**Air-powered bottle jack, 20 t**

**Who needs it and why**
- Truck, bus and farm-machine workshops that lift axles and frames all day. They want compressed air to do the work, and a jack that still lifts by hand where there is no air.

**What it must do**
- Lift and hold 20 t (196 kN), centred, on hard ground.
- Closed height: 290 mm at most. Raised height: 440 mm at least.
- Lift under load: 150 mm at least.
- Let the user take up at least 55 mm of empty gap by hand before lifting starts.
- Lift full load on workshop air of 9 to 12 bar, through its whole loaded travel in 4 minutes or less.
- By hand, need no more than 400 N at full load.
- Hold the load if the air fails or the user lets go. Lower it under control, and close by itself when empty.
- Refuse to lift more than a set load, between 105 and 125% of the rating.
- Let the user control the air lift from 1 m away, and leave it running without holding it.

**Limits**
- Footprint: 270 x 190 mm, without the removable handle and the air line.
- Mass: 17 kg ready for use. One person carries it.
- Air connection: the quick couplings with the European 7.2 mm profile already fitted in these workshops.
- Wet, dirty floors and moist air.

**Business**
- 8,000 a year. A mid-priced product: cost matters, but so does a long working life.
- We are an ordinary lifting-gear maker with machining, presswork, welding, painting and assembly. Foundries, forges, moulders, platers, heat treaters, and spring, seal and fastener suppliers are within reach.

---

**Twenty tonnes from nine bar**

Air alone cannot lift this load within the footprint: 196,000 N / 0.9 MPa needs 217,800 mm², a piston 527 mm across. So air drives a small pump, and oil lifts the load.

The ram's bore sets the oil pressure. At 60 mm it is 196,000 / 2,827 mm² = 69.3 MPa. A 50 mm bore would need 100 MPa. A 70 mm bore needs only 51 MPa, but 654 cm³ of oil for a 170 mm stroke, against 481 cm³. I take 60 mm.

The cylinder is 42CrMo4, 75 mm outside. Its weakest section above the base is the thread relief, 69.2 mm outside. Treated as a long tube, it sees 69.3 x (34.6² + 30²) / (34.6² − 30²) = 489 MPa of hoop stress. The steel as usually tempered yields above about 650 MPa. But lifting gear worked by hand must bear 1.5 times its rating undeformed, where hoop and radial stress together reach 1.5 x (489 + 69) = 837 MPa. So the tube is ordered tempered to a yield of 850 MPa, which slows its machining. Inside the base, 2.5 mm of the foot stands free at only 67.95 mm outside. The same sum gives 1.5 x (560 + 69) = 944 MPa there, less whatever the thicker thread and the base's land take over.

**Reach without a tall body**

The 48 mm ram gives 167 mm of lift. From a closed height of 261 mm that reaches only 428 mm, short of 440. A saddle screw in the ram adds 65 mm and also closes the gap by hand. The alternative, a longer ram stroke, makes the body taller millimetre for millimetre, and 55 mm of gap would cost about 120 pump strokes.

The screw has a stub Tr32 x 6 thread. Its lead angle is atan(6 / (π x 29.5)) = 3.7 degrees, so friction holds it. Its 27 mm root carries 196,000 / 573 = 342 MPa. At 650 MPa of yield strength, a thread root is estimated to start yielding at about 1.2 times the rating. So the screw too is tempered to 850 MPa, which raises that to 1.2 x 850 / 650 = 1.57 times. Its tail is softened by induction and flared in the ram, to stop it from leaving.

A ductile-iron head carries the cup seal between two guide lands. At 167 mm the seal uncovers a 0.7 mm hole that spills the pumps' oil into the reservoir. At 170 mm the head meets the top nut.

Four outside springs pull the ram home, a pair on each diagonal. The air hose is led round the one between pump and motor. They hang on a flat plate, 4 mm thick. At full lift each pulls about 240 N, which bends the plate across its hole to 2 x 240 x 44 / 152 = 139 MPa, well within mild steel's 235 MPa. Inside the ram, the screw takes the upper 115 of 195 mm, and a spring to the floor would have to pass through the pressurised head.

**The tank round the cylinder**

A separate tank would take floor area. Instead, a 110 mm steel shell surrounds the cylinder and holds about 0.6 l below its filler. The top nut clamps it to the base on two nylon packings, so tightening one nut closes the whole reservoir.

**Two pumps, one gallery**

One shared plunger looks simpler. But the 9 mm plunger that suits the hand needs 69.3 x 63.6 = 4,410 N. With about 500 N for a return spring, that asks for an 83 mm air piston at 9 bar, and the hand lever would ride up and down with the motor. So each pump has its own plunger, inlet ball and outlet ball, and both feed one gallery in the base.

The hand lever's largest arm is 30 mm, and the hand pushes at about 465 mm: 4,410 x 30 / 465 = 285 N before friction. Two 272 mm tubes plug together as the handle. One of them is notched to turn the release screw.

**An air motor that reverses itself**

The air plunger is 6 mm, so it needs 69.3 x 28.3 = 1,960 N. The air piston is 68 mm, an area ratio of 128. With some 520 N for the return spring, it needs (1,960 + 520) / 3,632 = 0.68 MPa. Friction should bring that to about 7.2 bar. A 4 mm plunger would need less air pressure but 2.25 times the strokes, and at the same rate would miss the lifting time.

A shuttle valve inside the piston reverses it. Three grooves in the barrel's bore let air past the upper piston ring near the stroke's end, which opens the shuttle. Near home they vent it under the lower ring. They are 1 mm deep and about 3.5 mm wide, too narrow for the air to press a ring into them.

**Holding, lowering, refusing**

A holding ball in the cylinder's floor keeps the load up when pumping stops. The only other valve under the raised load is the release ball, on a 4 mm seat: its screw holds back 69.3 x 12.6 = 871 N. Backing the screw off lets the oil return.

The overload valve is essential, because at 12 bar the motor could push on to about 136 MPa: (4,360 − 520) / 28.3. A ball on a 1.6 mm seat lifts at 159 N, or 79 MPa, which is 114% of the rating. It vents the gallery ahead of the holding ball, so it stops the lift but cannot drop a raised load.

**Air at arm's length**

A 1.2 m hose runs from a swivel on the motor to a hand trigger. A sprung poppet shuts the air off. A wire bail keeps the lever squeezed once it is pushed into a notch in the valve body.

**Making 8,000 a year**

- Base: sand-cast ductile iron, because bosses, wells and oil ways share one body. It needs draft, fillets and straight drillings closed by expander plugs. No tool reaches the crossings inside, so it goes out for thermal deburring.
- Shell: drawn from sheet, with generous radii and holes pierced afterwards.
- Spring plate: blanked and pierced from 4 mm steel, and left flat.
- Top nut and link: forged, with draft. The socket is investment-cast, with cores for the handle and the cheeks.
- Cylinder and ram: turned from tempered tube. The cylinder is honed; the ram is ground and hard-chromed.
- Pump barrel, motor neck and fittings: bar-turned, from hexagon where a spanner must grip.
- Motor caps and trigger body: gravity die-cast aluminium with machined seal faces.
- Bought: balls, seals, hose, tie bolts, plugs, strainers, eye bolts and the G1/4 air plug.

**Order of assembly**

Valves and plugs go into the flushed base first, then the release screw. Next come the cylinder, the ram with its screw and seal, the shell and the top nut. The hand pump and its linkage follow. The motor is built upwards from its neck: seal, bush, lower cap, gland nut, spring, barrel, piston, upper cap and tie bolts. After filling, the overload screw is set in a test press and locked. The return springs and the air line go on last.

**Check against the brief**

- 20 t: to be proof-tested at 1.5 times the rating. Calculation doesn't yet show that it passes: in that test the cylinder's relief reaches 837 of its 850 MPa, its foot up to 944 MPa, and the saddle screw is estimated to start yielding at 1.57 times the rating. Before release, a finite-element calculation at the thinnest walls must clear all three, or they must be thickened.
- Heights: met, 261 mm closed (at most 290) and 493 mm raised (at least 440).
- Loaded lift and hand-set gap: met, 167 and 65 mm, where 150 and 55 are asked.
- Air lift at 9 bar: to be tested. The estimate is 7.2 bar.
- Lifting time: to be tested. About 24 mm of stroke four times a second gives 1 mm/s, or some 170 s.
- Hand force: to be tested, about 330 N with friction.
- Holding and controlled lowering: to be tested for leakage and speed.
- Closing when empty: to be tested. One pair of springs and the weight would give about 150 N against an estimated 90 to 140 N of seal drag, and dry seals might need a push at the end. More preload is not available: the spring hooks already reach about 1,410 MPa at full lift, 75% of the wire's strength. So a second pair adds its 120 N, which makes 150 + 120 = 270 N.
- Overload: met by calculation, 114% (105 to 125%), and set on each jack.
- Control from 1 m, hands free: met, with the 1.2 m hose and the bail.
- Footprint: met, 239 x 169 mm of the 270 x 190 allowed, from carry handle to motor and from pump pad to overload boss.
- Mass: met. I aim at 13.5 kg, but the pieces add up to about 15.4 kg dry and 15.9 kg filled, against a limit of 17.
- Air coupling: met, 7.2 mm profile.
- Wet, dirty use: paint, chrome and an acetal back-up ring help, but the motor spring is bare steel in the moist exhaust and must be coated or made of stainless wire; to be tested.
- Long working life: not shown. A full lift takes some 700 motor strokes, and the return springs' hooks work near their limit. The fatigue life of both kinds of spring must be worked out, for a number of lifts to be asked of the buyer.
- Cost: not costed; parts and labour must be priced before release.

One trade-off and two open points remain. At full lift the ram is guided over only about 40 mm, so the load must be centred; I spend the spare closed height on getting under lower axles instead. The overload valve does not protect a raised jack from load added later; whether a warning on the jack is enough must be asked of the buyer. And the shuttle strikes the piston's pressed-in lid with an estimated 3 kN, where the loosest fit holds 3.3 kN. That is too close for a blow repeated at every stroke: besides being pressed in clean and dry, the lid needs a positive lock, such as a rolled-over rim, which isn't in the model yet.

design.py (build123d, millimetres) builds the pieces and their assembly, and ends with product, the parts list, where each made piece names the folder of its shop programs. Its other words: bodies: what moves as one, the first standing still; joins: how the copies of a body hold; joints: a tree, each at 0 in the pose drawn; stops: copies that meet at the end of a range; loops: pins that close a linkage; followers: pushed along until they touch; springs: their two ends; order: each copy with the way it comes from, and how far; show: about six seconds of the product at work; comes_out: pulls right out; along: threaded on before the wire is fixed; beside: lies by the product; in_place: wound, tied or threaded where it sits; carries: the load of its use; yearly: how many are made in a year; spec: the ratings, loads, sizes and flows of such a product. Part 1 of 3:

FILE: design.py
"""Air-over-hydraulic bottle jack, 20 t: hand pump and air motor feed one ram, four springs pull it home."""
import math
from functools import cache

from build123d import *


UP, DOWN, LEFT, RIGHT, FRONT, BACK = (0, 0, 1), (0, 0, -1), (-1, 0, 0), (1, 0, 0), (0, -1, 0), (0, 1, 0)
STANDING = (Align.CENTER, Align.CENTER, Align.MIN)
POINT = math.tan(math.radians(31))  # a drill's point: depth for each mm of radius
TIGHT = 0.03  # holes for dowel pins are reamed so much under size


def groove(d, root, z, width):
    """The corners of a square groove in a round of diameter d. Outlines are lists of (diameter, z), z rising."""
    return [(d, z), (root, z), (root, z + width), (d, z + width)]


def hole(at, along, d, depth, **more):
    return dict(at=list(at), along=list(along), d=d, depth=depth, **more)


def seated(ball, seat, pocket):
    """How far a ball on its drilled seat stands before the end of its pocket."""
    return math.sqrt(ball**2 - seat**2) / 2 - (pocket - seat) / 2 * POINT


def polar(r, angle):
    return r * math.cos(math.radians(angle)), r * math.sin(math.radians(angle))


# ---- Base
PLATE_X0, PLATE_X1, PLATE_W, PLATE_T, PLATE_R = -78, 128, 136, 10, 8
PLATE_BLEND_X, PLATE_BLEND_R = -21, 14  # the front edge sweeps out into the pump's boss
CAST_DRAFT, CAST_FILLET, CAST_EDGE = 2, 2, 1.5
SEAT_D, SEAT_TOP = 116, 35
COLLAR_D, COLLAR_TOP = 86, 50  # takes the cylinder's thread
FLOOR_Z = 30  # floor of the cylinder
SHELL_GROOVE = (102.6, 110.6, 31.5)  # inside, outside, floor
PUMP_Y, PUMP_BOSS_D, PUMP_BOSS_TOP = -80, 29, 44
MOTOR_X, MOTOR_BOSS_D, MOTOR_BOSS_TOP = 107, 34, 43
WELL_Z, WELL_THREAD_Z = 31, 33.5  # floor of both pump wells, and where their threads end
PUMP_THREAD, NECK_THREAD, FINE = 18, 20, 1.5
PAD_Y, CROSS_Y, CROSS_Z, BACK_Y, GALLERY_X = -99, -63, 26, 70, 130
RELEASE_X, RELEASE_Z = -69.5, 25
LINK_X, LUG_PIN_Z, LUG_T, PIN_D = 29, 19.5, 11, 8
SPRING_RADIUS, SPRING_ANGLE = 77, 41
SPRING_ANGLES = [SPRING_ANGLE + 180, SPRING_ANGLE, 180 - SPRING_ANGLE, -SPRING_ANGLE]  # two pairs, each across the ram
ANCHORS = [polar(SPRING_RADIUS, angle) for angle in SPRING_ANGLES]

# ---- Oil ways and valves in the base
# Each pump draws through a strainer and an inlet ball, and delivers through an outlet ball into one gallery, which the overload valve vents.
# The holding ball lets the gallery's oil into the cylinder: only it and the release ball bear the raised load.
# No tool reaches the crossings of the ways: the base gets thermal deburring after drilling.
CHECK_BALL, CHECK_SEAT, CHECK_POCKET, CHECK_SPRING_D, CHECK_WIRE = 5, 3.5, 7, 4.5, 0.3
INLET_Z, HOLDING_Y, HOLDING_Z = 24, -23, 16.5  # where the balls' pockets end
INLET_OFF, OUTLET_X, OUTLET_Y = 2.3, 4.3, -5.3  # from the axes of the wells, inside their copper rings
DELIVERY_D, DELIVERY_X, DELIVERY_Z, GALLERY_Y, GALLERY_Z = 7.1, 2, 9.5, -10.5, 13  # the plugs of these two ways keep over half their diameter of iron to the outside
HAND_SUCTION_X, AIR_SUCTION_Y, SUCTION_Z = -4.5, 4.5, 17
SUMP_R = 48  # where the ways rise into the reservoir
SUMPS = [(HAND_SUCTION_X, -SUMP_R), (SUMP_R, AIR_SUCTION_Y)]
VALVE_THREAD, HAND_SEAT_Y, HAND_CONE = 8, -71, 5  # the hand pump's outlet seat is a 60 degree cone in a screw
OUTLET_BALL, OUTLET_SEAT, OUTLET_POCKET, OUTLET_SEAT_Y = 7, 5, 9, -13  # air pump
RELEASE_BALL, RELEASE_SEAT, RELEASE_POCKET, RELEASE_GLAND = 6, 4, 7, 10
RELEASE_GLAND_X, RELEASE_SEAT_X, RELEASE_FEED_X = -56.5, -41, -25
RELIEF_X, RELIEF_Z, RELIEF_SEAT_Y, RELIEF_RETURN_Y, RELIEF_SCREW_Y = 22, 13, 11.5, 42, 47
RELIEF_BALL, RELIEF_SEAT, RELIEF_POCKET = 3, 1.6, 9
PLUG_THREAD, PLUG_RECESS_D, PLUG_RECESS, PLUG_L, PLUG_RING_T = 10, 15, 5.5, 8, 1
RING_T = 1.5  # copper rings and packings
WELLS = [hole((0, PUMP_Y, PUMP_BOSS_TOP), DOWN, PUMP_THREAD - FINE, PUMP_BOSS_TOP - WELL_Z, tap=PUMP_THREAD, pitch=FINE, tap_depth=PUMP_BOSS_TOP - WELL_THREAD_Z, flat=True),
         hole((MOTOR_X, 0, MOTOR_BOSS_TOP), DOWN, NECK_THREAD - FINE, MOTOR_BOSS_TOP - WELL_Z, tap=NECK_THREAD, pitch=FINE, tap_depth=MOTOR_BOSS_TOP - WELL_THREAD_Z, flat=True)]
RECESSES = [hole((MOTOR_X, CROSS_Y, CROSS_Z), BACK, PLUG_RECESS_D, PLUG_RECESS, flat=True),
            hole((RELIEF_X, BACK_Y, RELIEF_Z), FRONT, PLUG_RECESS_D, PLUG_RECESS, flat=True)]
GALLERIES = [  # each is shut by an expander plug; two of these stay in sight on the pump's pad
    hole((MOTOR_X, GALLERY_Y - 6, 0), UP, 4, CROSS_Z - 2),  # air pump's outlet valve to the gallery
    hole((HAND_SUCTION_X, PAD_Y, SUCTION_Z), BACK, 4.5, -SUMP_R - PAD_Y + 1),  # reservoir to hand pump
    hole((GALLERY_X, AIR_SUCTION_Y, SUCTION_Z), LEFT, 7, GALLERY_X - SUMP_R),  # reservoir to air pump
    hole((DELIVERY_X, PAD_Y, DELIVERY_Z), BACK, VALVE_THREAD + 0.2, PUMP_Y - PAD_Y + 2),  # hand pump to its outlet valve
    hole((GALLERY_X, GALLERY_Y, GALLERY_Z), LEFT, 11, GALLERY_X - DELIVERY_X)]  # the gallery
EXPANDERS, EXPANDER_SUNK = {5: 5, 8: 10, 9: 14, 12: 14}, 1.3  # diameter: length
PLUG_SEATS = [dict(h, d=d, depth=EXPANDER_SUNK + EXPANDERS[d] - 0.3) for h, d in zip(GALLERIES, (5, 5, 8, 9, 12))]  # each plug stands on the step
OIL_WAYS = [
    *[hole((x, y, SEAT_TOP), DOWN, 4, SEAT_TOP - SUCTION_Z) for x, y in SUMPS],
    # hand pump: inlet valve under the well, outlet valve in the way to the gallery
    hole((-INLET_OFF, PUMP_Y, WELL_Z), DOWN, CHECK_POCKET, WELL_Z - INLET_Z),
    hole((OUTLET_X, PUMP_Y, WELL_Z), DOWN, 3, WELL_Z - DELIVERY_Z - 3),
    hole((DELIVERY_X, PUMP_Y + 2, DELIVERY_Z), BACK, DELIVERY_D, GALLERY_Y - PUMP_Y - 7, tap=VALVE_THREAD, pitch=1, tap_depth=23),
    # air pump: inlet valve under the well, outlet valve behind the front plug
    hole((MOTOR_X, INLET_OFF, WELL_Z), DOWN, CHECK_POCKET, WELL_Z - INLET_Z),
    hole((MOTOR_X, OUTLET_Y, WELL_Z), DOWN, 3, WELL_Z - CROSS_Z + 1),
    hole((MOTOR_X, CROSS_Y + PLUG_RECESS, CROSS_Z), BACK, OUTLET_POCKET, OUTLET_SEAT_Y - CROSS_Y - PLUG_RECESS, tap=PLUG_THREAD, pitch=1, tap_depth=36),
    # holding valve, in the cylinder's floor
    hole((DELIVERY_X, HOLDING_Y, FLOOR_Z), DOWN, 9, 8, tap=PLUG_THREAD, pitch=1, tap_depth=6.5),
    hole((DELIVERY_X, HOLDING_Y, FLOOR_Z - 8), DOWN, CHECK_POCKET, FLOOR_Z - 8 - HOLDING_Z),
    # release valve, from the cylinder to the reservoir
    hole((RELEASE_FEED_X, 0, FLOOR_Z), DOWN, 5, FLOOR_Z - RELEASE_Z + 2),
    hole((-SUMP_R, 0, SEAT_TOP), DOWN, 4, SEAT_TOP - RELEASE_Z),
    hole((RELEASE_X + 1.5, 0, RELEASE_Z), RIGHT, RELEASE_GLAND, RELEASE_GLAND_X - RELEASE_X - 1.5, countersink=12),
    hole((RELEASE_GLAND_X, 0, RELEASE_Z), RIGHT, RELEASE_POCKET, RELEASE_SEAT_X - RELEASE_GLAND_X, tap=VALVE_THREAD, pitch=1, tap_depth=8),
    # overload valve, from the gallery to the reservoir
    hole((RELIEF_X, BACK_Y - PLUG_RECESS, RELIEF_Z), FRONT, RELIEF_POCKET, BACK_Y - PLUG_RECESS - RELIEF_SEAT_Y, tap=PLUG_THREAD, pitch=1, tap_depth=20.5),
    hole((RELIEF_X, RELIEF_SEAT_Y, RELIEF_Z), FRONT, VALVE_THREAD - 1, RELIEF_SEAT_Y - GALLERY_Y - 3, tap=VALVE_THREAD, pitch=1, tap_depth=9.5),
    hole((RELIEF_X, RELIEF_RETURN_Y, SEAT_TOP), DOWN, 4, SEAT_TOP - RELIEF_Z)]
BALL_SEATS = [  # reamed, and each coined by a blow on a ball
    hole((-INLET_OFF, PUMP_Y, INLET_Z), DOWN, CHECK_SEAT, INLET_Z - SUCTION_Z),
    hole((MOTOR_X, INLET_OFF, INLET_Z), DOWN, CHECK_SEAT, INLET_Z - SUCTION_Z),
    hole((MOTOR_X, OUTLET_SEAT_Y, CROSS_Z), BACK, OUTLET_SEAT, OUTLET_Y - OUTLET_SEAT_Y - 1),
    hole((DELIVERY_X, HOLDING_Y, HOLDING_Z), DOWN, CHECK_SEAT, HOLDING_Z - DELIVERY_Z - 3),
    hole((RELEASE_SEAT_X, 0, RELEASE_Z), RIGHT, RELEASE_SEAT, RELEASE_FEED_X - RELEASE_SEAT_X)]
ANCHOR_HOLES = [hole((x, y, PLATE_T), DOWN, 5, PLATE_T + 3, tap=6, pitch=1, tap_depth=PLATE_T + 2) for x, y in ANCHORS]
LUG_HOLE = hole((LINK_X, PUMP_Y - LUG_T / 2, LUG_PIN_Z), BACK, PIN_D, LUG_T + 2)
VALVE_SCREW_L, OUTLET_SCREW_L, VALVE_SCREW_KEY = 5, 6, 3
VALVE_SCREW, OUTLET_SCREW = ([(d - 1.4, 0), (d, 0.7), (d, length - 0.7), (d - 1.4, length)] for d, length in ((PLUG_THREAD, VALVE_SCREW_L), (VALVE_THREAD, OUTLET_SCREW_L)))
HAND_CONE_DEPTH = HAND_CONE / 2 / math.tan(math.radians(30))
RELIEF_HEAD, RELIEF_SHANK, RELIEF_KEY, RELIEF_SOCKET = 3.5, 7.5, 5, 3  # the overload seat beds on its bore's cone; its ball lies in the key socket
RELIEF_BODY = [(6.6, -RELIEF_SHANK), (VALVE_THREAD, 0.7 - RELIEF_SHANK), *groove(VALVE_THREAD, 6.6, -1.8, 1.5), (RELIEF_POCKET - 0.2, -0.06), (RELIEF_POCKET - 0.2, RELIEF_HEAD - 0.3), (8.2, RELIEF_HEAD)]
RELIEF_HOLES = [hole((0, 0, RELIEF_HEAD), DOWN, RELIEF_KEY, RELIEF_SOCKET), hole((0, 0, RELIEF_HEAD - RELIEF_SOCKET), DOWN, RELIEF_SEAT, RELIEF_SHANK + 1)]
GUIDE_SEAT, GUIDE_DIMPLE = 5, 1  # the overload ball's guide: spring seat, depth of the 90 degree dimple
RELIEF_GUIDE = [(4, 0), (4, GUIDE_SEAT - 2.5), (8, GUIDE_SEAT - 1.2), (8, GUIDE_SEAT), (4.8, GUIDE_SEAT), (4.8, GUIDE_SEAT + 3.5), (3.8, GUIDE_SEAT + 4)]
RELEASE_PIN_Z, RELEASE_PIN_D, RELEASE_PIN_L, RELEASE_TILT = 30.5, 4, 26, 35
RELEASE_PIN_HOLE = hole((0, 5, RELEASE_PIN_Z), FRONT, RELEASE_PIN_D - TIGHT, 12)
RELEASE_THREAD, RELEASE_RING_Z, RELEASE_FIT = (4.5, 10.5), 15.35, RELEASE_GLAND - 0.1  # its ring stays in the gland for as long as the thread holds
RELEASE_SCREW = [(4.5, 0), (5.5, 0.5), (5.5, 3.5), (VALVE_THREAD, 4.75), *groove(VALVE_THREAD, 6.5, RELEASE_THREAD[1], 1.6), (RELEASE_FIT, 12.8), *groove(RELEASE_FIT, 6.7, RELEASE_RING_Z - 1.35, 2.7),
                 *groove(RELEASE_FIT, 7.5, RELEASE_PIN_Z - 7.5, 3.5), (RELEASE_FIT, RELEASE_PIN_Z + 3), (7.9, RELEASE_PIN_Z + 4)]

# ---- Cylinder, reservoir and ram
BORE, CYLINDER_D, CYLINDER_L, CYLINDER_THREAD, CYLINDER_PITCH, CYLINDER_NECK = 60, 75, 193, 72, 2, 69.2
FOOT_D, FOOT_RING_Z, FOOT_LAND, FLOOR_THREAD_Z = 68, 2.5, 5, 39.8  # the foot's O-ring seals round its spigot, and needs no preload
FOOT_FIT = FOOT_D - 0.05
FOOT_THREAD, TOP_THREAD = (9.5, COLLAR_TOP - FLOOR_Z), (CYLINDER_L - 14, CYLINDER_L - 3.3)
CYLINDER = [(FOOT_FIT - 1, 0), (FOOT_FIT, 0.5), *groove(FOOT_FIT, 64.8, FOOT_RING_Z - 1.25, 2.5), (FOOT_FIT, FOOT_THREAD[0] - 2), (CYLINDER_THREAD, FOOT_THREAD[0]),
            *groove(CYLINDER_THREAD, CYLINDER_NECK, FOOT_THREAD[1], 4)[:3], (CYLINDER_D - 1, FOOT_THREAD[1] + 4), (CYLINDER_D, FOOT_THREAD[1] + 4.5),
            (CYLINDER_D, TOP_THREAD[0] - 4.5), (CYLINDER_D - 1, TOP_THREAD[0] - 4), *groove(CYLINDER_THREAD, CYLINDER_NECK, TOP_THREAD[0] - 4, 4)[1:], (CYLINDER_THREAD, TOP_THREAD[1]), (69, CYLINDER_L - 1.8), (69, CYLINDER_L)]
CYLINDER_BORE = [(BORE + 0.6, 0), (BORE, 0.3), (BORE, CYLINDER_L - 3), (BORE + 2, CYLINDER_L)]
BYPASS_Z = TOP_THREAD[0] - 1  # a pinhole, which the cup seal's lip uncovers just before the ram's stop
BYPASS = [hole((0, CYLINDER_NECK / 2, BYPASS_Z), FRONT, 1.5, 2.5), hole((0, CYLINDER_NECK / 2 - 2.5, BYPASS_Z), FRONT, 0.7, 2.5)]
CYLINDER_WELL = [(FOOT_D, FLOOR_Z), (FOOT_D, FLOOR_Z + FOOT_LAND), *groove(69.8, 72.6, FLOOR_THREAD_Z - 3, 3)[:3], (CYLINDER_THREAD, FLOOR_THREAD_Z), (CYLINDER_THREAD, COLLAR_TOP - 0.5), (73, COLLAR_TOP)]
SHELL_D, SHELL_T, SHELL_H, SHELL_SHOULDER, SHELL_MOUTH = 110, 2.5, 193.5, 13, 80
SHELL_Z = SHELL_GROOVE[2] + RING_T
LOWER_PACKING = (103.5, 109.5)  # the nylon has room to swell in its groove
FILLER_D, FILLER_Z = 10, 160  # at the back
CARRY_D, CARRY_REACH, CARRY_SPAN, CARRY_BEND, CARRY_Z = 8, 35, 86, 12, 106.5
NUT_Z = SHELL_Z + SHELL_H + RING_T  # underside of the top nut's flange
NUT_AF, NUT_H, NUT_FLANGE_D, NUT_FLANGE_T, NUT_SKIRT_D, NUT_SKIRT, NUT_STOP = 75, 15, 88, 4.5, 79.6, 19, -4
FORGE_DRAFT, FORGE_STOCK = 5, 1.5
NUT_CROWN = [(NUT_FLANGE_D, NUT_H - 3.7), (72, NUT_H)]
NUT_OUTSIDE = [(NUT_SKIRT_D - 2, -NUT_SKIRT), (NUT_SKIRT_D, 1 - NUT_SKIRT), (NUT_SKIRT_D, 0), (NUT_FLANGE_D - 1, 0), (NUT_FLANGE_D, 0.5), (NUT_FLANGE_D, NUT_FLANGE_T + 2)]
RAM_D, RAM_L, RAM_NECK_D, RAM_NECK, RAM_BORE, RAM_SEAT = 48, 195, 41, 5, 33, 34
NUT_RING_Z = -0.75  # low down, so that the long land above it guides the ram
NUT_INSIDE = [(73, -NUT_SKIRT), (CYLINDER_THREAD, 0.5 - NUT_SKIRT), (CYLINDER_THREAD, NUT_STOP - 3), (72.6, NUT_STOP - 3), (72.6, NUT_STOP), (RAM_D + 1, NUT_STOP), (RAM_D, NUT_STOP + 0.5),
              *groove(RAM_D, 51.3, NUT_RING_Z - 1.25, 2.5), (RAM_D, NUT_H - 1.5), (RAM_D + 3, NUT_H)]
RAM_STROKE, RAM_OUT = 170, 50
RAM_FIT = RAM_D - 0.15
RAM = [(RAM_FIT - 1, 0), (RAM_FIT, 0.5), (RAM_FIT, RAM_L - RAM_NECK - 1.5), (RAM_FIT - 1, RAM_L - RAM_NECK), (RAM_NECK_D, RAM_L - RAM_NECK), (RAM_NECK_D, RAM_L - 0.5), (RAM_NECK_D - 1, RAM_L)]
HEAD_H, HEAD_FIT, CUP_Z, CUP_D, CUP_H = 24, BORE - 0.1, 8.5, 50, 7  # the piston head has a guide land on each side of its cup seal
PISTON_HEAD = [(27, 0), (28, 1), (HEAD_FIT - 0.6, 1), (HEAD_FIT, 1.3), (HEAD_FIT, CUP_Z - 0.7), (HEAD_FIT - 1.4, CUP_Z), *groove(HEAD_FIT, CUP_D, CUP_Z, CUP_H + 1)[1:],
               (HEAD_FIT, HEAD_H - 0.5), (HEAD_FIT - 1, HEAD_H), (RAM_SEAT + 0.06, HEAD_H), (RAM_SEAT + 0.06, HEAD_H + 14), (RAM_SEAT - 1, HEAD_H + 16)]
HEAD_PORTS = [hole((x, 0, 1), UP, 2, CUP_Z - 0.5) for x in (27, -27)]  # let the oil at the seal's lips
RAM_Z = FLOOR_Z + HEAD_H + RAM_OUT

# ---- Saddle screw: stub trapezoidal thread Tr32 x 6
SCREW_D, SCREW_ROOT, SCREW_LEAD, SCREW_PLAY, THREAD_TIP, THREAD_ANGLE = 32, 27, 6, 0.5, 2.4, 30
SCREW_TRAVEL, SCREW_OUT = 65, 33
SADDLE_D, SADDLE_H, SADDLE_GROOVE_D, SADDLE_GROOVE = 40, 12, 8, 3
RAM_MOUTH, RAM_THREAD_END = 6, 48  # below the ram's top
RAM_THREAD_START = RAM_L + SCREW_OUT % SCREW_LEAD - SCREW_LEAD / 2 - RAM_THREAD_END - SCREW_LEAD
RAM_INSIDE = [(RAM_SEAT + 1, 0), (RAM_SEAT, 0.5), (RAM_SEAT, 18), (RAM_BORE, 18.5), (RAM_BORE, RAM_L - RAM_THREAD_END), (SCREW_ROOT + SCREW_PLAY, RAM_L - RAM_THREAD_END), (SCREW_ROOT + SCREW_PLAY, RAM_L - RAM_MOUTH), (RAM_BORE, RAM_L - RAM_MOUTH), (RAM_BORE, RAM_L - 0.3), (RAM_BORE + 0.6, RAM_L)]
SCREW_L = SCREW_TRAVEL + RAM_THREAD_END
SCREW_THREAD = (SCREW_LEAD - SCREW_L, -10)
TAIL_D, TAIL_T, TAIL_BORE = 29.5, 2, 22  # the tail is flared in the ram as a stop
SCREW = [(SCREW_ROOT, -SCREW_L), (SCREW_ROOT, SCREW_THREAD[0] - 2.5), (SCREW_D, SCREW_THREAD[0]), (SCREW_D, SCREW_THREAD[1]), (SCREW_ROOT, SCREW_THREAD[1]), (SCREW_ROOT, -5.5), (30.5, -5.5), (30.5, 0),
         (SADDLE_D - 0.6, 0), (SADDLE_D, 0.3), (SADDLE_D, SADDLE_H - 1), (SADDLE_D - 2, SADDLE_H)]

# ---- Spring plate and return springs
YOKE_T, YOKE_D, YOKE_HOLE, YOKE_EAR_W, YOKE_EAR, YOKE_BLEND, YOKE_CORNER = 4, 99, 42, 33, 87, 16, 4
YOKE_TURNS = (0, -2 * SPRING_ANGLE)  # its two pairs of ears
HOOK_SLOT_W, HOOK_BRIDGE = 5, 7
YOKE_Z = RAM_Z + RAM_L - RAM_NECK
SPRING_D, SPRING_WIRE, SPRING_COILS = 31, 3, 35.5
EYE_Z, EYE_D, EYE_HOLE, EYE_SHANK = 31, 13, 6, 8.5
SPRING_Z = EYE_Z + (EYE_HOLE - SPRING_WIRE) / 2 - 0.1
SPRING_L = YOKE_Z + YOKE_T + SPRING_WIRE / 2 + 0.5 - SPRING_Z

# ---- Hand pump
FOOT_Z = WELL_Z + RING_T
BARREL_AF, BARREL_L, BARREL_HEX, PLUNGER_D = 20, 49.5, 17, 9
BARREL = [(16, 0), (16, 1.5), (PUMP_THREAD, 2.5), *groove(PUMP_THREAD, 15.8, BARREL_HEX - 2.5, 2.5)[:3], (18.5, BARREL_HEX), (23.2, BARREL_HEX + 2.5), (23.2, BARREL_L - 2.5), (18.5, BARREL_L)]

BARREL_HOLES = [hole((0, 0, BARREL_L), DOWN, PLUNGER_D, 42), hole((0, 0, 0), UP, 2.5, 8)]
BARREL_MOUTH = [(PLUNGER_D, BARREL_L - 0.7), (PLUNGER_D + 0.8, BARREL_L)]
PLUNGER_PIN, PLUNGER_Z = 10, FOOT_Z + BARREL_L  # its pin above its shoulder
PLUNGER_FIT, PLUNGER_ROOT, PLUNGER_RING_Z = PLUNGER_D - 0.04, 5.7, -36
PLUNGER = [(PLUNGER_FIT - 1, -39), (PLUNGER_FIT, -38), *groove(PLUNGER_FIT, PLUNGER_ROOT, PLUNGER_RING_Z, 4), (PLUNGER_FIT, 0), (12.5, 0), (12.5, 16), (10.5, 17)]
PLUNGER_HOLE = hole((0, 6.25, PLUNGER_PIN), FRONT, PIN_D, 15)
PIVOT_Z = 100

LINK_L = PIVOT_Z - LUG_PIN_Z
LINK_W, LINK_T, LINK_EYE_R, FORK_W, FORK_T, FORK_TOP, FORK_GAP, FORK_ROOF = 9.5, 12, 6.5, 17.5, 20, 17.5, 12, 10.5
SOCKET_D, SOCKET_BORE, SOCKET_Z, SOCKET_MOUTH, SOCKET_END, SOCKET_BEAD = 25, 20.5, 20.5, -64, -8, 4.5  # from the link's upper pin
SOCKET_W, SOCKET_GAP, SOCKET_LOBE, SOCKET_WALL = 20, 13, 9, 1.8
SOCKET_PINS = [(0, 0), (-LINK_X, PLUNGER_Z + PLUNGER_PIN - PIVOT_Z)]
SOCKET_HOLES = [hole((x, -SOCKET_W / 2, z), BACK, PIN_D, SOCKET_W + 2) for x, z in SOCKET_PINS]
LINK_HOLES = [hole((0, y, t / 2), DOWN, PIN_D, t + 2) for y, t in ((0, FORK_T), (LINK_L, LINK_T))]
PUMP_SWING = 39.5
PIN_L, PIN_HEAD_D, PIN_HEAD, SPLIT_D, SPLIT_AT = 26, 12.5, 2.5, 2, 22
PIN = [(6.8, -PIN_L), (PIN_D - 0.2, 1 - PIN_L), (PIN_D - 0.2, 0), (PIN_HEAD_D, 0), (PIN_HEAD_D, PIN_HEAD - 0.6), (PIN_HEAD_D - 1.2, PIN_HEAD)]
SPLIT_HOLE = hole((0, PIN_D / 2, -SPLIT_AT), FRONT, SPLIT_D, PIN_D + 1)
TUBE_L, OUTER_TUBE, INNER_TUBE = 272, (20, 1.8), (16, 1.5)  # diameter, wall
BAYONET_Z, BAYONET_D, BAYONET_L, SLOT_W, SLOT_L, SLOT_TURN, NOTCH_L = 30, 4, 22, 4.5, 14, 4.5, 8
BAYONET_HOLE = hole((0, INNER_TUBE[0] / 2, BAYONET_Z), FRONT, BAYONET_D - TIGHT, INNER_TUBE[0] + 2)

# ---- Air motor
NECK_AF, NECK_HEX, NECK_L, SPIGOT_D, SPIGOT_THREAD_L, AIR_PLUNGER_D = 25, (14.5, 25.5), 69.5, 18, 24, 6
NECK = [(18, 0), (18, 1.5), (NECK_THREAD, 2.5), *groove(NECK_THREAD, 17.8, NECK_HEX[0] - 2.5, 2.5)[:3], (24, NECK_HEX[0]), (29, NECK_HEX[0] + 1.5), (29, NECK_HEX[1] - 1.5), (24, NECK_HEX[1]),
        (SPIGOT_D, NECK_HEX[1]), (SPIGOT_D, NECK_L - 1), (SPIGOT_D - 2, NECK_L)]
ROD_SEAL_D, ROD_SEAL_H, SEAL_POCKET, BUSH_L, BUSH_PROUD = 12, 4, 10, 5, 1  # the pocket holds seal, back-up ring and guide bush
NECK_POCKET = [(ROD_SEAL_D, NECK_L - SEAL_POCKET), (ROD_SEAL_D, NECK_L - 0.8), (ROD_SEAL_D + 0.6, NECK_L)]
NECK_HOLES = [hole((0, 0, NECK_L), DOWN, AIR_PLUNGER_D, 51), hole((0, 0, 0), UP, 3, 20)]
BUSH = [(ROD_SEAL_D - 0.03, 0), (ROD_SEAL_D - 0.03, BUSH_L - 0.3), (ROD_SEAL_D - 0.63, BUSH_L)]
BUSH_BORE = hole((0, 0, BUSH_L), DOWN, AIR_PLUNGER_D, BUSH_L + 3, countersink=AIR_PLUNGER_D + 0.8)
CAP_D, LUG_R, BOLT_RADIUS, BOLT_L, CAP_H, CAP_WALL, DIE_DRAFT, DIE_STOCK = 76, 7.5, 43, 120, 10, 6, 2, 1.5
BOLTS = [polar(BOLT_RADIUS, angle) for angle in (-60, 180, 60)]  # the third at the back
LOWER_CAP_Z, CAP_BOSS_D = 74, 23
NOTCH_W, NOTCH_ANGLE, VENT_D, VENT_Z, VENT_ANGLE = 3.5, 95, 3, 8, 25  # a notch and a hole between each two bolts let the exhaust out
CAP_BOSS = LOWER_CAP_Z - FOOT_Z - NECK_HEX[1]
BOSS_GROOVE_D, BOSS_GROOVE_Z, BOSS_GROOVE_W = 22, 5 - CAP_BOSS, 1.5
AIR_BORE, AIR_BARREL_D, AIR_BARREL_L, AIR_STROKE = 68, 75, 106, 30
AIR_BARREL_Z = LOWER_CAP_Z + CAP_H
UPPER_CAP_Z = AIR_BARREL_Z + AIR_BARREL_L
CAP_SPIGOT, CAP_INSIDE, HEAD_SEAT, INLET_R, INLET_TOP, CAP_STUD = 7, 56, 5.5, 21, 12, -4
CAP_RING_Z = -5
UPPER_CAP_SPIGOT = [(AIR_BORE - 1.7, -CAP_SPIGOT), (AIR_BORE - 0.1, 0.8 - CAP_SPIGOT), *groove(AIR_BORE - 0.1, 63.8, CAP_RING_Z, 3.3), (AIR_BORE - 0.1, 0)]
INLET_FACE = hole((INLET_R, 0, INLET_TOP + DIE_STOCK), DOWN, 18, DIE_STOCK, flat=True)
HEAD_SEATS = [hole((x, y, CAP_H), DOWN, 10.5, CAP_H - HEAD_SEAT, flat=True) for x, y in BOLTS]
UPPER_CAP_HOLES = [*[hole((x, y, HEAD_SEAT), DOWN, 6.6, HEAD_SEAT + 2) for x, y in BOLTS], hole((INLET_R, 0, INLET_TOP), DOWN, 9, 16, tap=PLUG_THREAD, pitch=1, tap_depth=14)]
LOWER_CAP_HOLES = [hole((x, y, CAP_H), DOWN, 5, CAP_H + 4, tap=6, tap_depth=CAP_H + 2) for x, y in BOLTS]
VENTS = [hole((*polar(CAP_D / 2, VENT_ANGLE + turn), VENT_Z), (*polar(-1, VENT_ANGLE + turn), 0), VENT_D, 8) for turn in (0, 120, 240)]
LOWER_CAP_BORE = [(SPIGOT_D + 0.1, -CAP_BOSS - 1), (SPIGOT_D + 0.1, CAP_WALL), (32, CAP_WALL), (32, CAP_WALL + DIE_STOCK)]  # faced for the gland nut
LOWER_CAP_SPIGOT = [(2 * (BOLT_RADIUS + LUG_R) + 1, CAP_H), (AIR_BORE - 0.1, CAP_H), (AIR_BORE - 0.1, CAP_H + 2.5), (AIR_BORE - 1.1, CAP_H + 3)]
# the piston and its shuttle valve, measured from the piston's top
AIR_PISTON_Z, AIR_PISTON_FIT, PISTON_RINGS, PISTON_SKIRT, PISTON_HUB = UPPER_CAP_Z - CAP_SPIGOT, AIR_BORE - 0.3, (-29, -4), -32, -42
AIR_PISTON = [(19, PISTON_HUB), (20, PISTON_HUB + 0.5), (20, PISTON_SKIRT - 3), (40, PISTON_SKIRT - 3), (41, PISTON_SKIRT), (AIR_PISTON_FIT - 1, PISTON_SKIRT), (AIR_PISTON_FIT, PISTON_SKIRT + 0.5),
              *[p for z in PISTON_RINGS for p in groove(AIR_PISTON_FIT, 63.6, z - 1.65, 3.3)], (AIR_PISTON_FIT, -0.5), (AIR_PISTON_FIT - 1, 0)]
LID_D, LID_T, PORT_D, PILOT_D, PILOT_FLOOR, SHUTTLE_LIFT, PLUNGER_SEAT = 38, 4, 12, 18, -23, 6, -30
PISTON_INSIDE = [(PILOT_D, PILOT_FLOOR), (PILOT_D, -10), (PILOT_D + 1, -9), (35, -9), (35, -LID_T), (LID_D, -LID_T), (LID_D, 0)]
PISTON_HOLES = [*[hole((*polar(14, angle), -9), DOWN, 6.5, 28) for angle in (45, 135, 225, 315)],  # exhaust
                hole((AIR_PISTON_FIT / 2, 0, PILOT_FLOOR + 1.5), LEFT, 3, 20), hole((AIR_PISTON_FIT / 2 - 20, 0, PILOT_FLOOR + 1.5), LEFT, 2, 7)]  # pilot air
LID_SKIRT, LID_SLOT_W, LID_SLOT_H = 5, 6, 4  # the shuttle lands flat on the skirt, and the exhaust leaves by its slots
LID = [(PILOT_D - 0.4, -LID_SKIRT), (PILOT_D - 0.4, 0), (LID_D - 1, 0), (LID_D + 0.09, 0.8), (LID_D + 0.09, LID_T)]
LID_PORT = [(PORT_D + 1.2, -LID_SKIRT), (PORT_D + 1.2, -1), (PORT_D, 0), (PORT_D, LID_T - 1), (PORT_D + 1.2, LID_T)]
SHUTTLE_RINGS, SHUTTLE_STEM, SHUTTLE_SHOULDER = (5.5, 20.5), 6, -LID_T - LID_SKIRT - SHUTTLE_LIFT - PILOT_FLOOR
SHUTTLE = [(SHUTTLE_STEM, 0), (SHUTTLE_STEM, 3), (PILOT_D - 0.1, 3), *groove(PILOT_D - 0.1, 14.6, SHUTTLE_RINGS[0] - 1.35, 2.7), (PILOT_D - 0.1, SHUTTLE_SHOULDER), (SHUTTLE_STEM, SHUTTLE_SHOULDER), (SHUTTLE_STEM, 17), (PORT_D - 0.2, 18.5),
           *groove(PORT_D - 0.2, 8.7, SHUTTLE_RINGS[1] - 1.35, 2.7), (PORT_D - 0.2, 25.5), (PORT_D - 1.2, CAP_SPIGOT + CAP_STUD - PILOT_FLOOR)]
# Three narrow grooves along the bore let air under the upper ring at the stroke's end, to open the shuttle, and under the lower ring near home, to vent it.
TRIP_Z, TRIP_COUNT = AIR_PISTON_Z + PISTON_RINGS[1] - AIR_STROKE - AIR_BARREL_Z, 3
TRIP_D, TRIP_DEPTH, TRIP_SLOPE, TRIP_RUN = 4, 1, 8, 8  # too narrow for the air to press a ring into; the rings ride in and out on gentle ramps
TRIP_R = (AIR_BORE - TRIP_D) / 2 + TRIP_DEPTH
TRIP_RAMPS = [(-math.sin(math.radians(TRIP_SLOPE)), 0, way * math.cos(math.radians(TRIP_SLOPE))) for way in (1, -1)]
AIR_BARREL = [(AIR_BARREL_D, 0), (AIR_BARREL_D, AIR_BARREL_L)]
AIR_BARREL_BORE = [(AIR_BORE + 1.2, 0), (AIR_BORE, 1.5), (AIR_BORE, AIR_BARREL_L - 1.5), (AIR_BORE + 1.2, AIR_BARREL_L)]
# the plunger's head floats in the piston's hub behind a collar, so that only the neck guides it
AIR_PLUNGER_L, AIR_PLUNGER_SHANK, AIR_PLUNGER_FIT, AIR_PLUNGER_HEAD, PLUNGER_SOCKET_D = 70, 67, AIR_PLUNGER_D - 0.04, 10.5, 12
AIR_PLUNGER = [(5, 0), (AIR_PLUNGER_FIT, 1.5), (AIR_PLUNGER_FIT, AIR_PLUNGER_SHANK - 0.5), (AIR_PLUNGER_FIT + 1, AIR_PLUNGER_SHANK),
               (AIR_PLUNGER_HEAD, AIR_PLUNGER_SHANK), (AIR_PLUNGER_HEAD, AIR_PLUNGER_L - 0.5), (AIR_PLUNGER_HEAD - 1, AIR_PLUNGER_L)]
PLUNGER_SOCKET = hole((0, 0, PISTON_HUB), UP, PLUNGER_SOCKET_D, PLUNGER_SEAT - PISTON_HUB, flat=True)
PLUNGER_COLLAR_L = PLUNGER_SOCKET["depth"] - (AIR_PLUNGER_L - AIR_PLUNGER_SHANK) - 0.2
PLUNGER_COLLAR = [(PLUNGER_SOCKET_D + 0.05, 0), (PLUNGER_SOCKET_D + 0.05, PLUNGER_COLLAR_L - 1), (PLUNGER_SOCKET_D - 0.6, PLUNGER_COLLAR_L)]
PLUNGER_COLLAR_BORE = hole((0, 0, PLUNGER_COLLAR_L), DOWN, AIR_PLUNGER_D + 1.5, PLUNGER_COLLAR_L + 3)
GLAND_Z, GLAND_AF = LOWER_CAP_Z + CAP_WALL, 25  # clamps the lower cap and keeps the bush in, clear of the plunger
GLAND_L, GLAND_DEPTH = AIR_PISTON_Z + PISTON_HUB - AIR_STROKE - GLAND_Z, FOOT_Z + NECK_L + BUSH_PROUD - GLAND_Z
GLAND = [(24, 0), (29, 1.5), (29, GLAND_L - 1.5), (24, GLAND_L)]
GLAND_HOLES = [hole((0, 0, 0), UP, SPIGOT_D - FINE, GLAND_DEPTH, flat=True), hole((0, 0, GLAND_DEPTH), UP, AIR_PLUNGER_D + 1.5, GLAND_L - GLAND_DEPTH + 1)]
GLAND_INSIDE = [(SPIGOT_D + 1, 0), (SPIGOT_D, 0.5), (SPIGOT_D, GLAND_DEPTH - 2.5), (SPIGOT_D + 0.4, GLAND_DEPTH - 2.5), (SPIGOT_D + 0.4, GLAND_DEPTH)]

# ---- Air line
SWIVEL_W, SWIVEL_NOSE, SWIVEL_TAIL, SWIVEL_BORE, SWIVEL_ANGLE = 18, 17, 11, 13, -125
SWIVEL_Z = UPPER_CAP_Z + INLET_TOP + PLUG_RING_T
SWIVEL_BACK = [(SWIVEL_W, -SWIVEL_TAIL), (26, 2.3 - SWIVEL_TAIL)]  # the corners at its back are turned off
SWIVEL_HOLES = [hole((0, 0, SWIVEL_NOSE), DOWN, 9, 10, tap=PLUG_THREAD, pitch=1, tap_depth=8.5, flat=True), hole((0, 0, SWIVEL_NOSE - 10), DOWN, 4, 3),
                hole((0, SWIVEL_W / 2, 0), FRONT, SWIVEL_BORE, 12.5, countersink=SWIVEL_BORE + 0.8), hole((0, SWIVEL_W / 2, 0), FRONT, SWIVEL_BORE - 1, SWIVEL_W + 2)]  # stepped: the lower ring passes the port freely
BANJO_AF, BANJO_FIT, BANJO_RINGS, BANJO_HEAD = 16, SWIVEL_BORE - 0.1, (3, 15), SWIVEL_W + 0.4
BANJO_L, JET_D = 12.5, 2  # the jet feeds the motor far less than its shuttle lets out
BANJO = [(8.6, -BANJO_L), (PLUG_THREAD, 0.7 - BANJO_L), *groove(PLUG_THREAD, 8.5, -2.3, 1.5), (PLUG_THREAD, 0), (BANJO_FIT - 1, 0), *groove(BANJO_FIT - 1, 9.6, BANJO_RINGS[0] - 1, 2), *groove(BANJO_FIT - 1, 9, 6.5, 5)[:3], (BANJO_FIT, 11.5),
         *groove(BANJO_FIT, 10.6, BANJO_RINGS[1] - 1, 2), (BANJO_FIT, BANJO_HEAD), (15, BANJO_HEAD), (15, BANJO_HEAD + 1.5), (16, BANJO_HEAD + 1.5), (18.6, BANJO_HEAD + 2.3), (18.6, BANJO_HEAD + 7.9), (15.5, BANJO_HEAD + 8.8)]
BANJO_HOLES = [hole((0, 0, -BANJO_L), UP, 4, BANJO_L + 10.5), hole((0, 4.5, SWIVEL_W / 2), FRONT, JET_D, 4.5)]
HOSE_D, HOSE_BORE, FERRULE_D, LONG_FERRULE, SHORT_FERRULE = 14, 7, 16, (34, 16), (19, 12)  # length, and the hose in it
GUARD_WIRE, GUARD_R, GUARD_CLOSE, GUARD_OPEN = 1.6, 7.7, (12, 2), (14, 7.5)  # coils, pitch; it grips the hose
GUARD_L = GUARD_CLOSE[0] * GUARD_CLOSE[1] + GUARD_OPEN[0] * GUARD_OPEN[1]
# the trigger valve: x across, y toward the hose, from the poppet's seat
VALVE_X0, VALVE_X1, VALVE_L, VALVE_H, VALVE_CHAMFER, NOSE_END, HOSE_X, HOSE_END, HOSE_BOSS_D = -17.5, 21.5, 30, 22, 4, -27.5, -1, 35, 19
NOSE_X = VALVE_X1 - VALVE_H / 2
POCKET_AT, POCKET_SIZE, POCKET_DEPTH = (-2, -6), (10, 12), 4.5
BAIL_STOP = (8.5, 4.5, 4)  # a wall that the bail cannot pass
LOCK_Y, LOCK_W, LOCK_DEPTH = -12.5, 5, 1.2  # the bail is pushed forward into this notch to keep the lever down
LEVER_PIN, LEVER_PIN_D, LEVER_SWING, LEVER_SLACK = (-13.5, -9), 4, 12, 4.4  # the slack lets the poppet seat
REST_Y, REST_W, REST_T = 29, 8, 5  # a rib that takes the hand's grip from the shut lever
STEM_D, SEAT_BORE, POPPET_ROOM, VALVE_RECESS = 5, 5.8, 9, 4
VALVE_PLUG_X = VALVE_X1 - VALVE_RECESS
G_QUARTER = (13.16, 1.337)  # ISO 228 G1/4, for the air plug
VALVE_FACES = [hole((VALVE_X1, 0, 0), LEFT, PLUG_RECESS_D, VALVE_RECESS, flat=True), hole((NOSE_X, NOSE_END - DIE_STOCK, 0), BACK, 30, DIE_STOCK, flat=True),
               hole((HOSE_X, HOSE_END + DIE_STOCK, 0), FRONT, 22, DIE_STOCK, flat=True)]
VALVE_HOLES = [hole((VALVE_PLUG_X, 0, 0), LEFT, POPPET_ROOM, VALVE_PLUG_X - 1, tap=PLUG_THREAD, pitch=1, tap_depth=8.5),
               hole((1, 0, 0), LEFT, SEAT_BORE, 7.5), hole((-6.5, 0, 0), LEFT, STEM_D, 13),
               hole((NOSE_X, NOSE_END, 0), BACK, 11.8, 15, tap=G_QUARTER[0], pitch=G_QUARTER[1], tap_depth=11.5), hole((NOSE_X - 3.8, NOSE_END + 15, 0), BACK, 4, 11),
               hole((HOSE_X, HOSE_END, 0), FRONT, 9, 21, tap=PLUG_THREAD, pitch=1, tap_depth=9), hole((HOSE_X - 2.4, HOSE_END - 21, 0), FRONT, 4, 13),
               hole((*LEVER_PIN, VALVE_H / 2), DOWN, LEVER_PIN_D + 0.1, VALVE_H + 2)]
POPPET_TIP, POPPET_RINGS, POPPET_SEAT, POPPET_LIFT, POPPET_TRAVEL, STEM_FIT = -23.6, (-11, 0.7), 2.6, 1.8, 2.3, STEM_D - 0.06
POPPET_END, POPPET_HEAD, SEAT_LIP = VALVE_PLUG_X + PLUG_RING_T - PLUG_L, 7, 5.4
POPPET = [(2, POPPET_TIP), (STEM_FIT, POPPET_TIP + 1.5), *groove(STEM_FIT, 3, POPPET_RINGS[0] - 0.8, 1.6), (STEM_FIT, -7), (3, -7), (3, -0.8), (SEAT_LIP, -0.8),
          *groove(SEAT_LIP, 4, POPPET_RINGS[1] - 0.9, 1.8)[:3], (POPPET_HEAD, POPPET_RINGS[1] + 0.9), (POPPET_HEAD, POPPET_SEAT), (5.2, POPPET_SEAT), (5.2, POPPET_END - POPPET_TRAVEL)]  # the seat ring is stretched into a deep groove
# the lever, from its pin: y along it, x toward the valve
LEVER_T, LEVER_BEND, LEVER_GAP, LEVER_WEB, LEVER_FRONT, LEVER_BACK, LEVER_CROWN, LEVER_EAR, LEVER_LIP = 1.2, 1, 22.6, -8.3, -3.3, 47, 3, 4.5, -5.7
BAIL_AT, BAIL_D, BAIL_REACH, BAIL_BEND, BAIL_ANGLE = (-3.8, 22), 1.6, 46.5, 2.4, -18
BAIL_HALF, BAIL_TIP = LEVER_GAP / 2 + LEVER_T + 1.4, LEVER_GAP / 2 - 2.5  # its bends pinch the rims of their holes, so it stays where it is put
RIVET_GRIP, RIVET_HEAD = LEVER_GAP + 2 * LEVER_T + 0.2, 2.4


# ---- Common features
def section(outline):
    """The half section that a turned outline encloses with its axis."""
    with BuildSketch(Plane.XZ) as half:
        Polygon((0, outline[0][1]), *[(d / 2, z) for d, z in outline], (0, outline[-1][1]), align=None)
    return half.sketch


def drill(*holes):
    """Drills the part that is being built; threads are plain, at their major diameter."""
    for h in holes:
        outline = [(h["d"], -0.5), (h["d"], h["depth"])]
        if "tap" in h:
            outline[:1] = [(h["tap"], -0.5), (h["tap"], h["tap_depth"]), (h["d"], h["tap_depth"])]
        if "countersink" in h:
            outline[:1] = [(h["countersink"] + 1, -0.5), (outline[0][0], (h["countersink"] - outline[0][0]) / 2)]
        with BuildPart(mode=Mode.PRIVATE) as cutter:
            revolve(section(outline), Axis.Z)
            if not h.get("flat"):
                with Locations((0, 0, h["depth"])):
                    Cone(h["d"] / 2, 0, h["d"] / 2 * POINT, align=STANDING)
        add(Plane(h["at"], z_dir=h["along"]) * cutter.part, mode=Mode.SUBTRACT)


def turned(outside, inside=None, holes=(), hexagon=None):
    """A lathe piece, from round or hexagon bar."""
    with BuildPart() as piece:
        revolve(section(outside), Axis.Z)
        if hexagon:
            with BuildSketch(Plane.XY.offset(outside[0][1])):
                RegularPolygon(hexagon / 2, 6, major_radius=False)
            extrude(amount=outside[-1][1] - outside[0][1], mode=Mode.INTERSECT)
        if inside:
            revolve(section(inside), Axis.Z, mode=Mode.SUBTRACT)
        drill(*holes)
    return piece.part


def ring(inside, outside, height):
    with BuildPart() as piece:
        with BuildSketch():
            Circle(outside / 2)
            Circle(inside / 2, mode=Mode.SUBTRACT)
        extrude(amount=height)
    return piece.part


def thread_turn(floor, crest):
    """One turn of a trapezoidal groove between two diameters, starting on +x at z = 0."""
    mouth = crest / 2 + math.copysign(0.3, crest - floor)
    half = THREAD_TIP / 2 + abs(mouth - floor / 2) * math.tan(math.radians(THREAD_ANGLE / 2))
    with BuildPart() as turn:
        with BuildLine() as path:
            Helix(SCREW_LEAD, SCREW_LEAD, floor / 2)
        with BuildSketch(Plane.XZ):
            Polygon((floor / 2, -THREAD_TIP / 2), (mouth, -half), (mouth, half), (floor / 2, THREAD_TIP / 2), align=None)
        sweep(path=path.line, is_frenet=True)
    return turn.part


# ---- Base
def post(x, y, d, top):
    with BuildPart() as boss:
        with Locations((x, y)):
            Cone(d / 2 + top * math.tan(math.radians(CAST_DRAFT)), d / 2, top, align=STANDING)
        fillet(boss.edges().group_by(Axis.Z)[-1], CAST_EDGE)
    return boss.part


def hump(x0, x1, y0, y1, top, crown, along, draft=3):
    """A round-topped boss that lies along an axis."""
    lean = top * math.tan(math.radians(draft))
    with BuildPart() as boss:
        for z, less in ((0, 0), (top, 2 * lean)):
            with BuildSketch(Plane.XY.offset(z)):
                with Locations(((x0 + x1) / 2, (y0 + y1) / 2)):
                    Rectangle(x1 - x0 - less, y1 - y0 - less)
        loft(ruled=True)
        fillet(boss.edges().group_by(Axis.Z)[-1].filter_by(along), crown)
        ends = boss.faces().sort_by(lambda face: face.normal_at().dot(along.direction))
        fillet([e for end in (ends[0], ends[-1]) for e in end.edges() if e.center().Z > 0.1], CAST_EDGE)
    return boss.part


@cache
def base_casting():
    bosses = [post(0, 0, SEAT_D, SEAT_TOP),
              post(0, 0, COLLAR_D, COLLAR_TOP),
              hump(40, GALLERY_X, -23.5, 23.5, 26, 7, Axis.X),  # oil gallery
              hump(MOTOR_X - 12, MOTOR_X + 12, 0, 45, 32, 10, Axis.Y),  # cross boss, rear half
              hump(MOTOR_X - 13, MOTOR_X + 13, CROSS_Y, 0, CROSS_Z + 13, 10.8, Axis.Y),  # cross boss, front half
              post(MOTOR_X, 0, MOTOR_BOSS_D, MOTOR_BOSS_TOP),
              hump(-14, 14, PUMP_Y, -45, 32, 5, Axis.Y),  # web to the hand pump
              post(0, PUMP_Y, PUMP_BOSS_D, PUMP_BOSS_TOP),
              hump(-11, 12, PAD_Y, PUMP_Y, 22, 4.5, Axis.Y),  # pad for its drillings
              hump(5, LINK_X + 9, PUMP_Y - LUG_T / 2, PUMP_Y + LUG_T / 2, LUG_PIN_Z + 8.5, 8, Axis.Y, CAST_DRAFT),  # lug for the link
              hump(RELEASE_X, -50, -11, 11, RELEASE_Z + 9, 8.5, Axis.X, 4),
              hump(RELIEF_X - 12, RELIEF_X + 12, 42, BACK_Y, RELIEF_Z + 17, 8, Axis.Y)]  # overload valve
    with BuildPart() as casting:
        with BuildSketch():
            with Locations(((PLATE_X0 + PLATE_X1) / 2, 0)):
                RectangleRounded(PLATE_X1 - PLATE_X0, PLATE_W, PLATE_R)
            Polygon((PLATE_BLEND_X, -PLATE_W / 2), (0, PLATE_BLEND_X - PLATE_W / 2), (0, -PLATE_W / 2), align=None)
            fillet(vertices().sort_by_distance((PLATE_BLEND_X, -PLATE_W / 2))[0], PLATE_BLEND_R)
        extrude(amount=PLATE_T, taper=CAST_DRAFT)
        fillet(casting.edges().group_by(Axis.Z)[-1], CAST_FILLET)
        for boss in bosses:
            add(boss)
            fillet([e for e in casting.edges(Select.NEW) if e.center().Z > 0.1], CAST_FILLET)
    return casting.part

def make_base():
    with BuildPart() as base:
        add(base_casting())
        revolve(section(CYLINDER_WELL), Axis.Z, mode=Mode.SUBTRACT)
        with Locations((0, 0, SHELL_GROOVE[2])):
            add(ring(*SHELL_GROOVE[:2], 6), mode=Mode.SUBTRACT)
        drill(*WELLS, *RECESSES, *GALLERIES, *PLUG_SEATS, *OIL_WAYS, *BALL_SEATS, *ANCHOR_HOLES, LUG_HOLE)
    return base.part


def keyed(body, key, top, depth):
    """A screw with a hexagon socket."""
    with BuildPart() as screw:
        add(body)
        with BuildSketch(Plane.XY.offset(top)):
            RegularPolygon(key / 2, 6, major_radius=False)
        extrude(amount=-depth, mode=Mode.SUBTRACT)
    return screw.part


def make_valve_screw():
    """The oil passes through its key socket."""
    return keyed(turned(VALVE_SCREW), VALVE_SCREW_KEY, VALVE_SCREW_L, VALVE_SCREW_L)


def make_outlet_screw():
    """One is the seat of the hand pump's outlet ball, the other backs its spring."""
    cone = [(HAND_CONE / 2, OUTLET_SCREW_L - HAND_CONE_DEPTH / 2), (HAND_CONE, OUTLET_SCREW_L)]
    return keyed(turned(OUTLET_SCREW, cone), VALVE_SCREW_KEY, OUTLET_SCREW_L, OUTLET_SCREW_L)


def make_overload_seat():
    return keyed(turned(RELIEF_BODY, holes=RELIEF_HOLES), RELIEF_KEY, RELIEF_HEAD, RELIEF_SOCKET - 0.5)


def make_overload_guide():
    with BuildPart() as guide:
        revolve(section(RELIEF_GUIDE), Axis.Z)
        Cone(GUIDE_DIMPLE, 0, GUIDE_DIMPLE, align=STANDING, mode=Mode.SUBTRACT)
    return guide.part


def make_release_screw():
    return turned(RELEASE_SCREW, holes=[RELEASE_PIN_HOLE])


# ---- Cylinder, reservoir and ram
def make_cylinder():
    return turned(CYLINDER, CYLINDER_BORE, BYPASS)


def shell_form(inset, below=0):
    """The shell's outside, or with an inset of one wall its inside."""
    with BuildPart() as form:
        with Locations((0, 0, -below)):
            Cylinder(SHELL_D / 2 - inset, SHELL_H - inset + below, align=STANDING)
        fillet(form.edges().group_by(Axis.Z)[-1], SHELL_SHOULDER - inset)
    return form.part


def make_shell():
    with BuildPart() as shell:
        add(shell_form(0))
        add(shell_form(SHELL_T), mode=Mode.SUBTRACT)
        Cylinder(SHELL_MOUTH / 2, SHELL_H, align=STANDING, mode=Mode.SUBTRACT)
        drill(hole((0, SHELL_D / 2, FILLER_Z), FRONT, FILLER_D, 5))
    return shell.part


def make_carry_handle():
    with BuildPart() as handle:
        with BuildLine(Plane.XZ) as path:
            FilletPolyline((0, 0), (-CARRY_REACH, 0), (-CARRY_REACH, CARRY_SPAN), (0, CARRY_SPAN), radius=CARRY_BEND)
        with BuildSketch(Plane.YZ):
            Circle(CARRY_D / 2)
        sweep(path=path.line)
    return handle.part


def nut_forging():
    """The top nut's hexagon and flange as forged, with stock for turning."""
    flange = NUT_FLANGE_D + 2 * FORGE_STOCK
    with BuildPart() as forging:
        revolve(section([(flange, -FORGE_STOCK), (flange + 0.6, FORGE_STOCK), (flange, NUT_FLANGE_T)]), Axis.Z)
        with BuildSketch(Plane.XY.offset(NUT_FLANGE_T)):
            RegularPolygon(NUT_AF / 2, 6, major_radius=False)
            fillet(vertices(), 4)
        extrude(amount=NUT_H + FORGE_STOCK - NUT_FLANGE_T, taper=FORGE_DRAFT)
        fillet(forging.faces().filter_by(Axis.Z).sort_by(Axis.Z)[1].inner_wires()[0].edges(), 2)
    return forging.part


def make_top_nut():
    with BuildPart() as nut:
        add(nut_forging())
        revolve(section(NUT_OUTSIDE[:3]), Axis.Z)
        revolve(section([*NUT_OUTSIDE, *NUT_CROWN]), Axis.Z, mode=Mode.INTERSECT)
        revolve(section(NUT_INSIDE), Axis.Z, mode=Mode.SUBTRACT)
    return nut.part


def make_ram():
    turn = thread_turn(SCREW_D + SCREW_PLAY, SCREW_ROOT + SCREW_PLAY)
    with BuildPart() as ram:
        add(turned(RAM, RAM_INSIDE))
        for k in range(RAM_THREAD_END // SCREW_LEAD + 1):
            add(Pos(0, 0, RAM_THREAD_START + k * SCREW_LEAD) * turn, mode=Mode.SUBTRACT)
    return ram.part


def make_piston_head():
    return turned(PISTON_HEAD, holes=HEAD_PORTS)
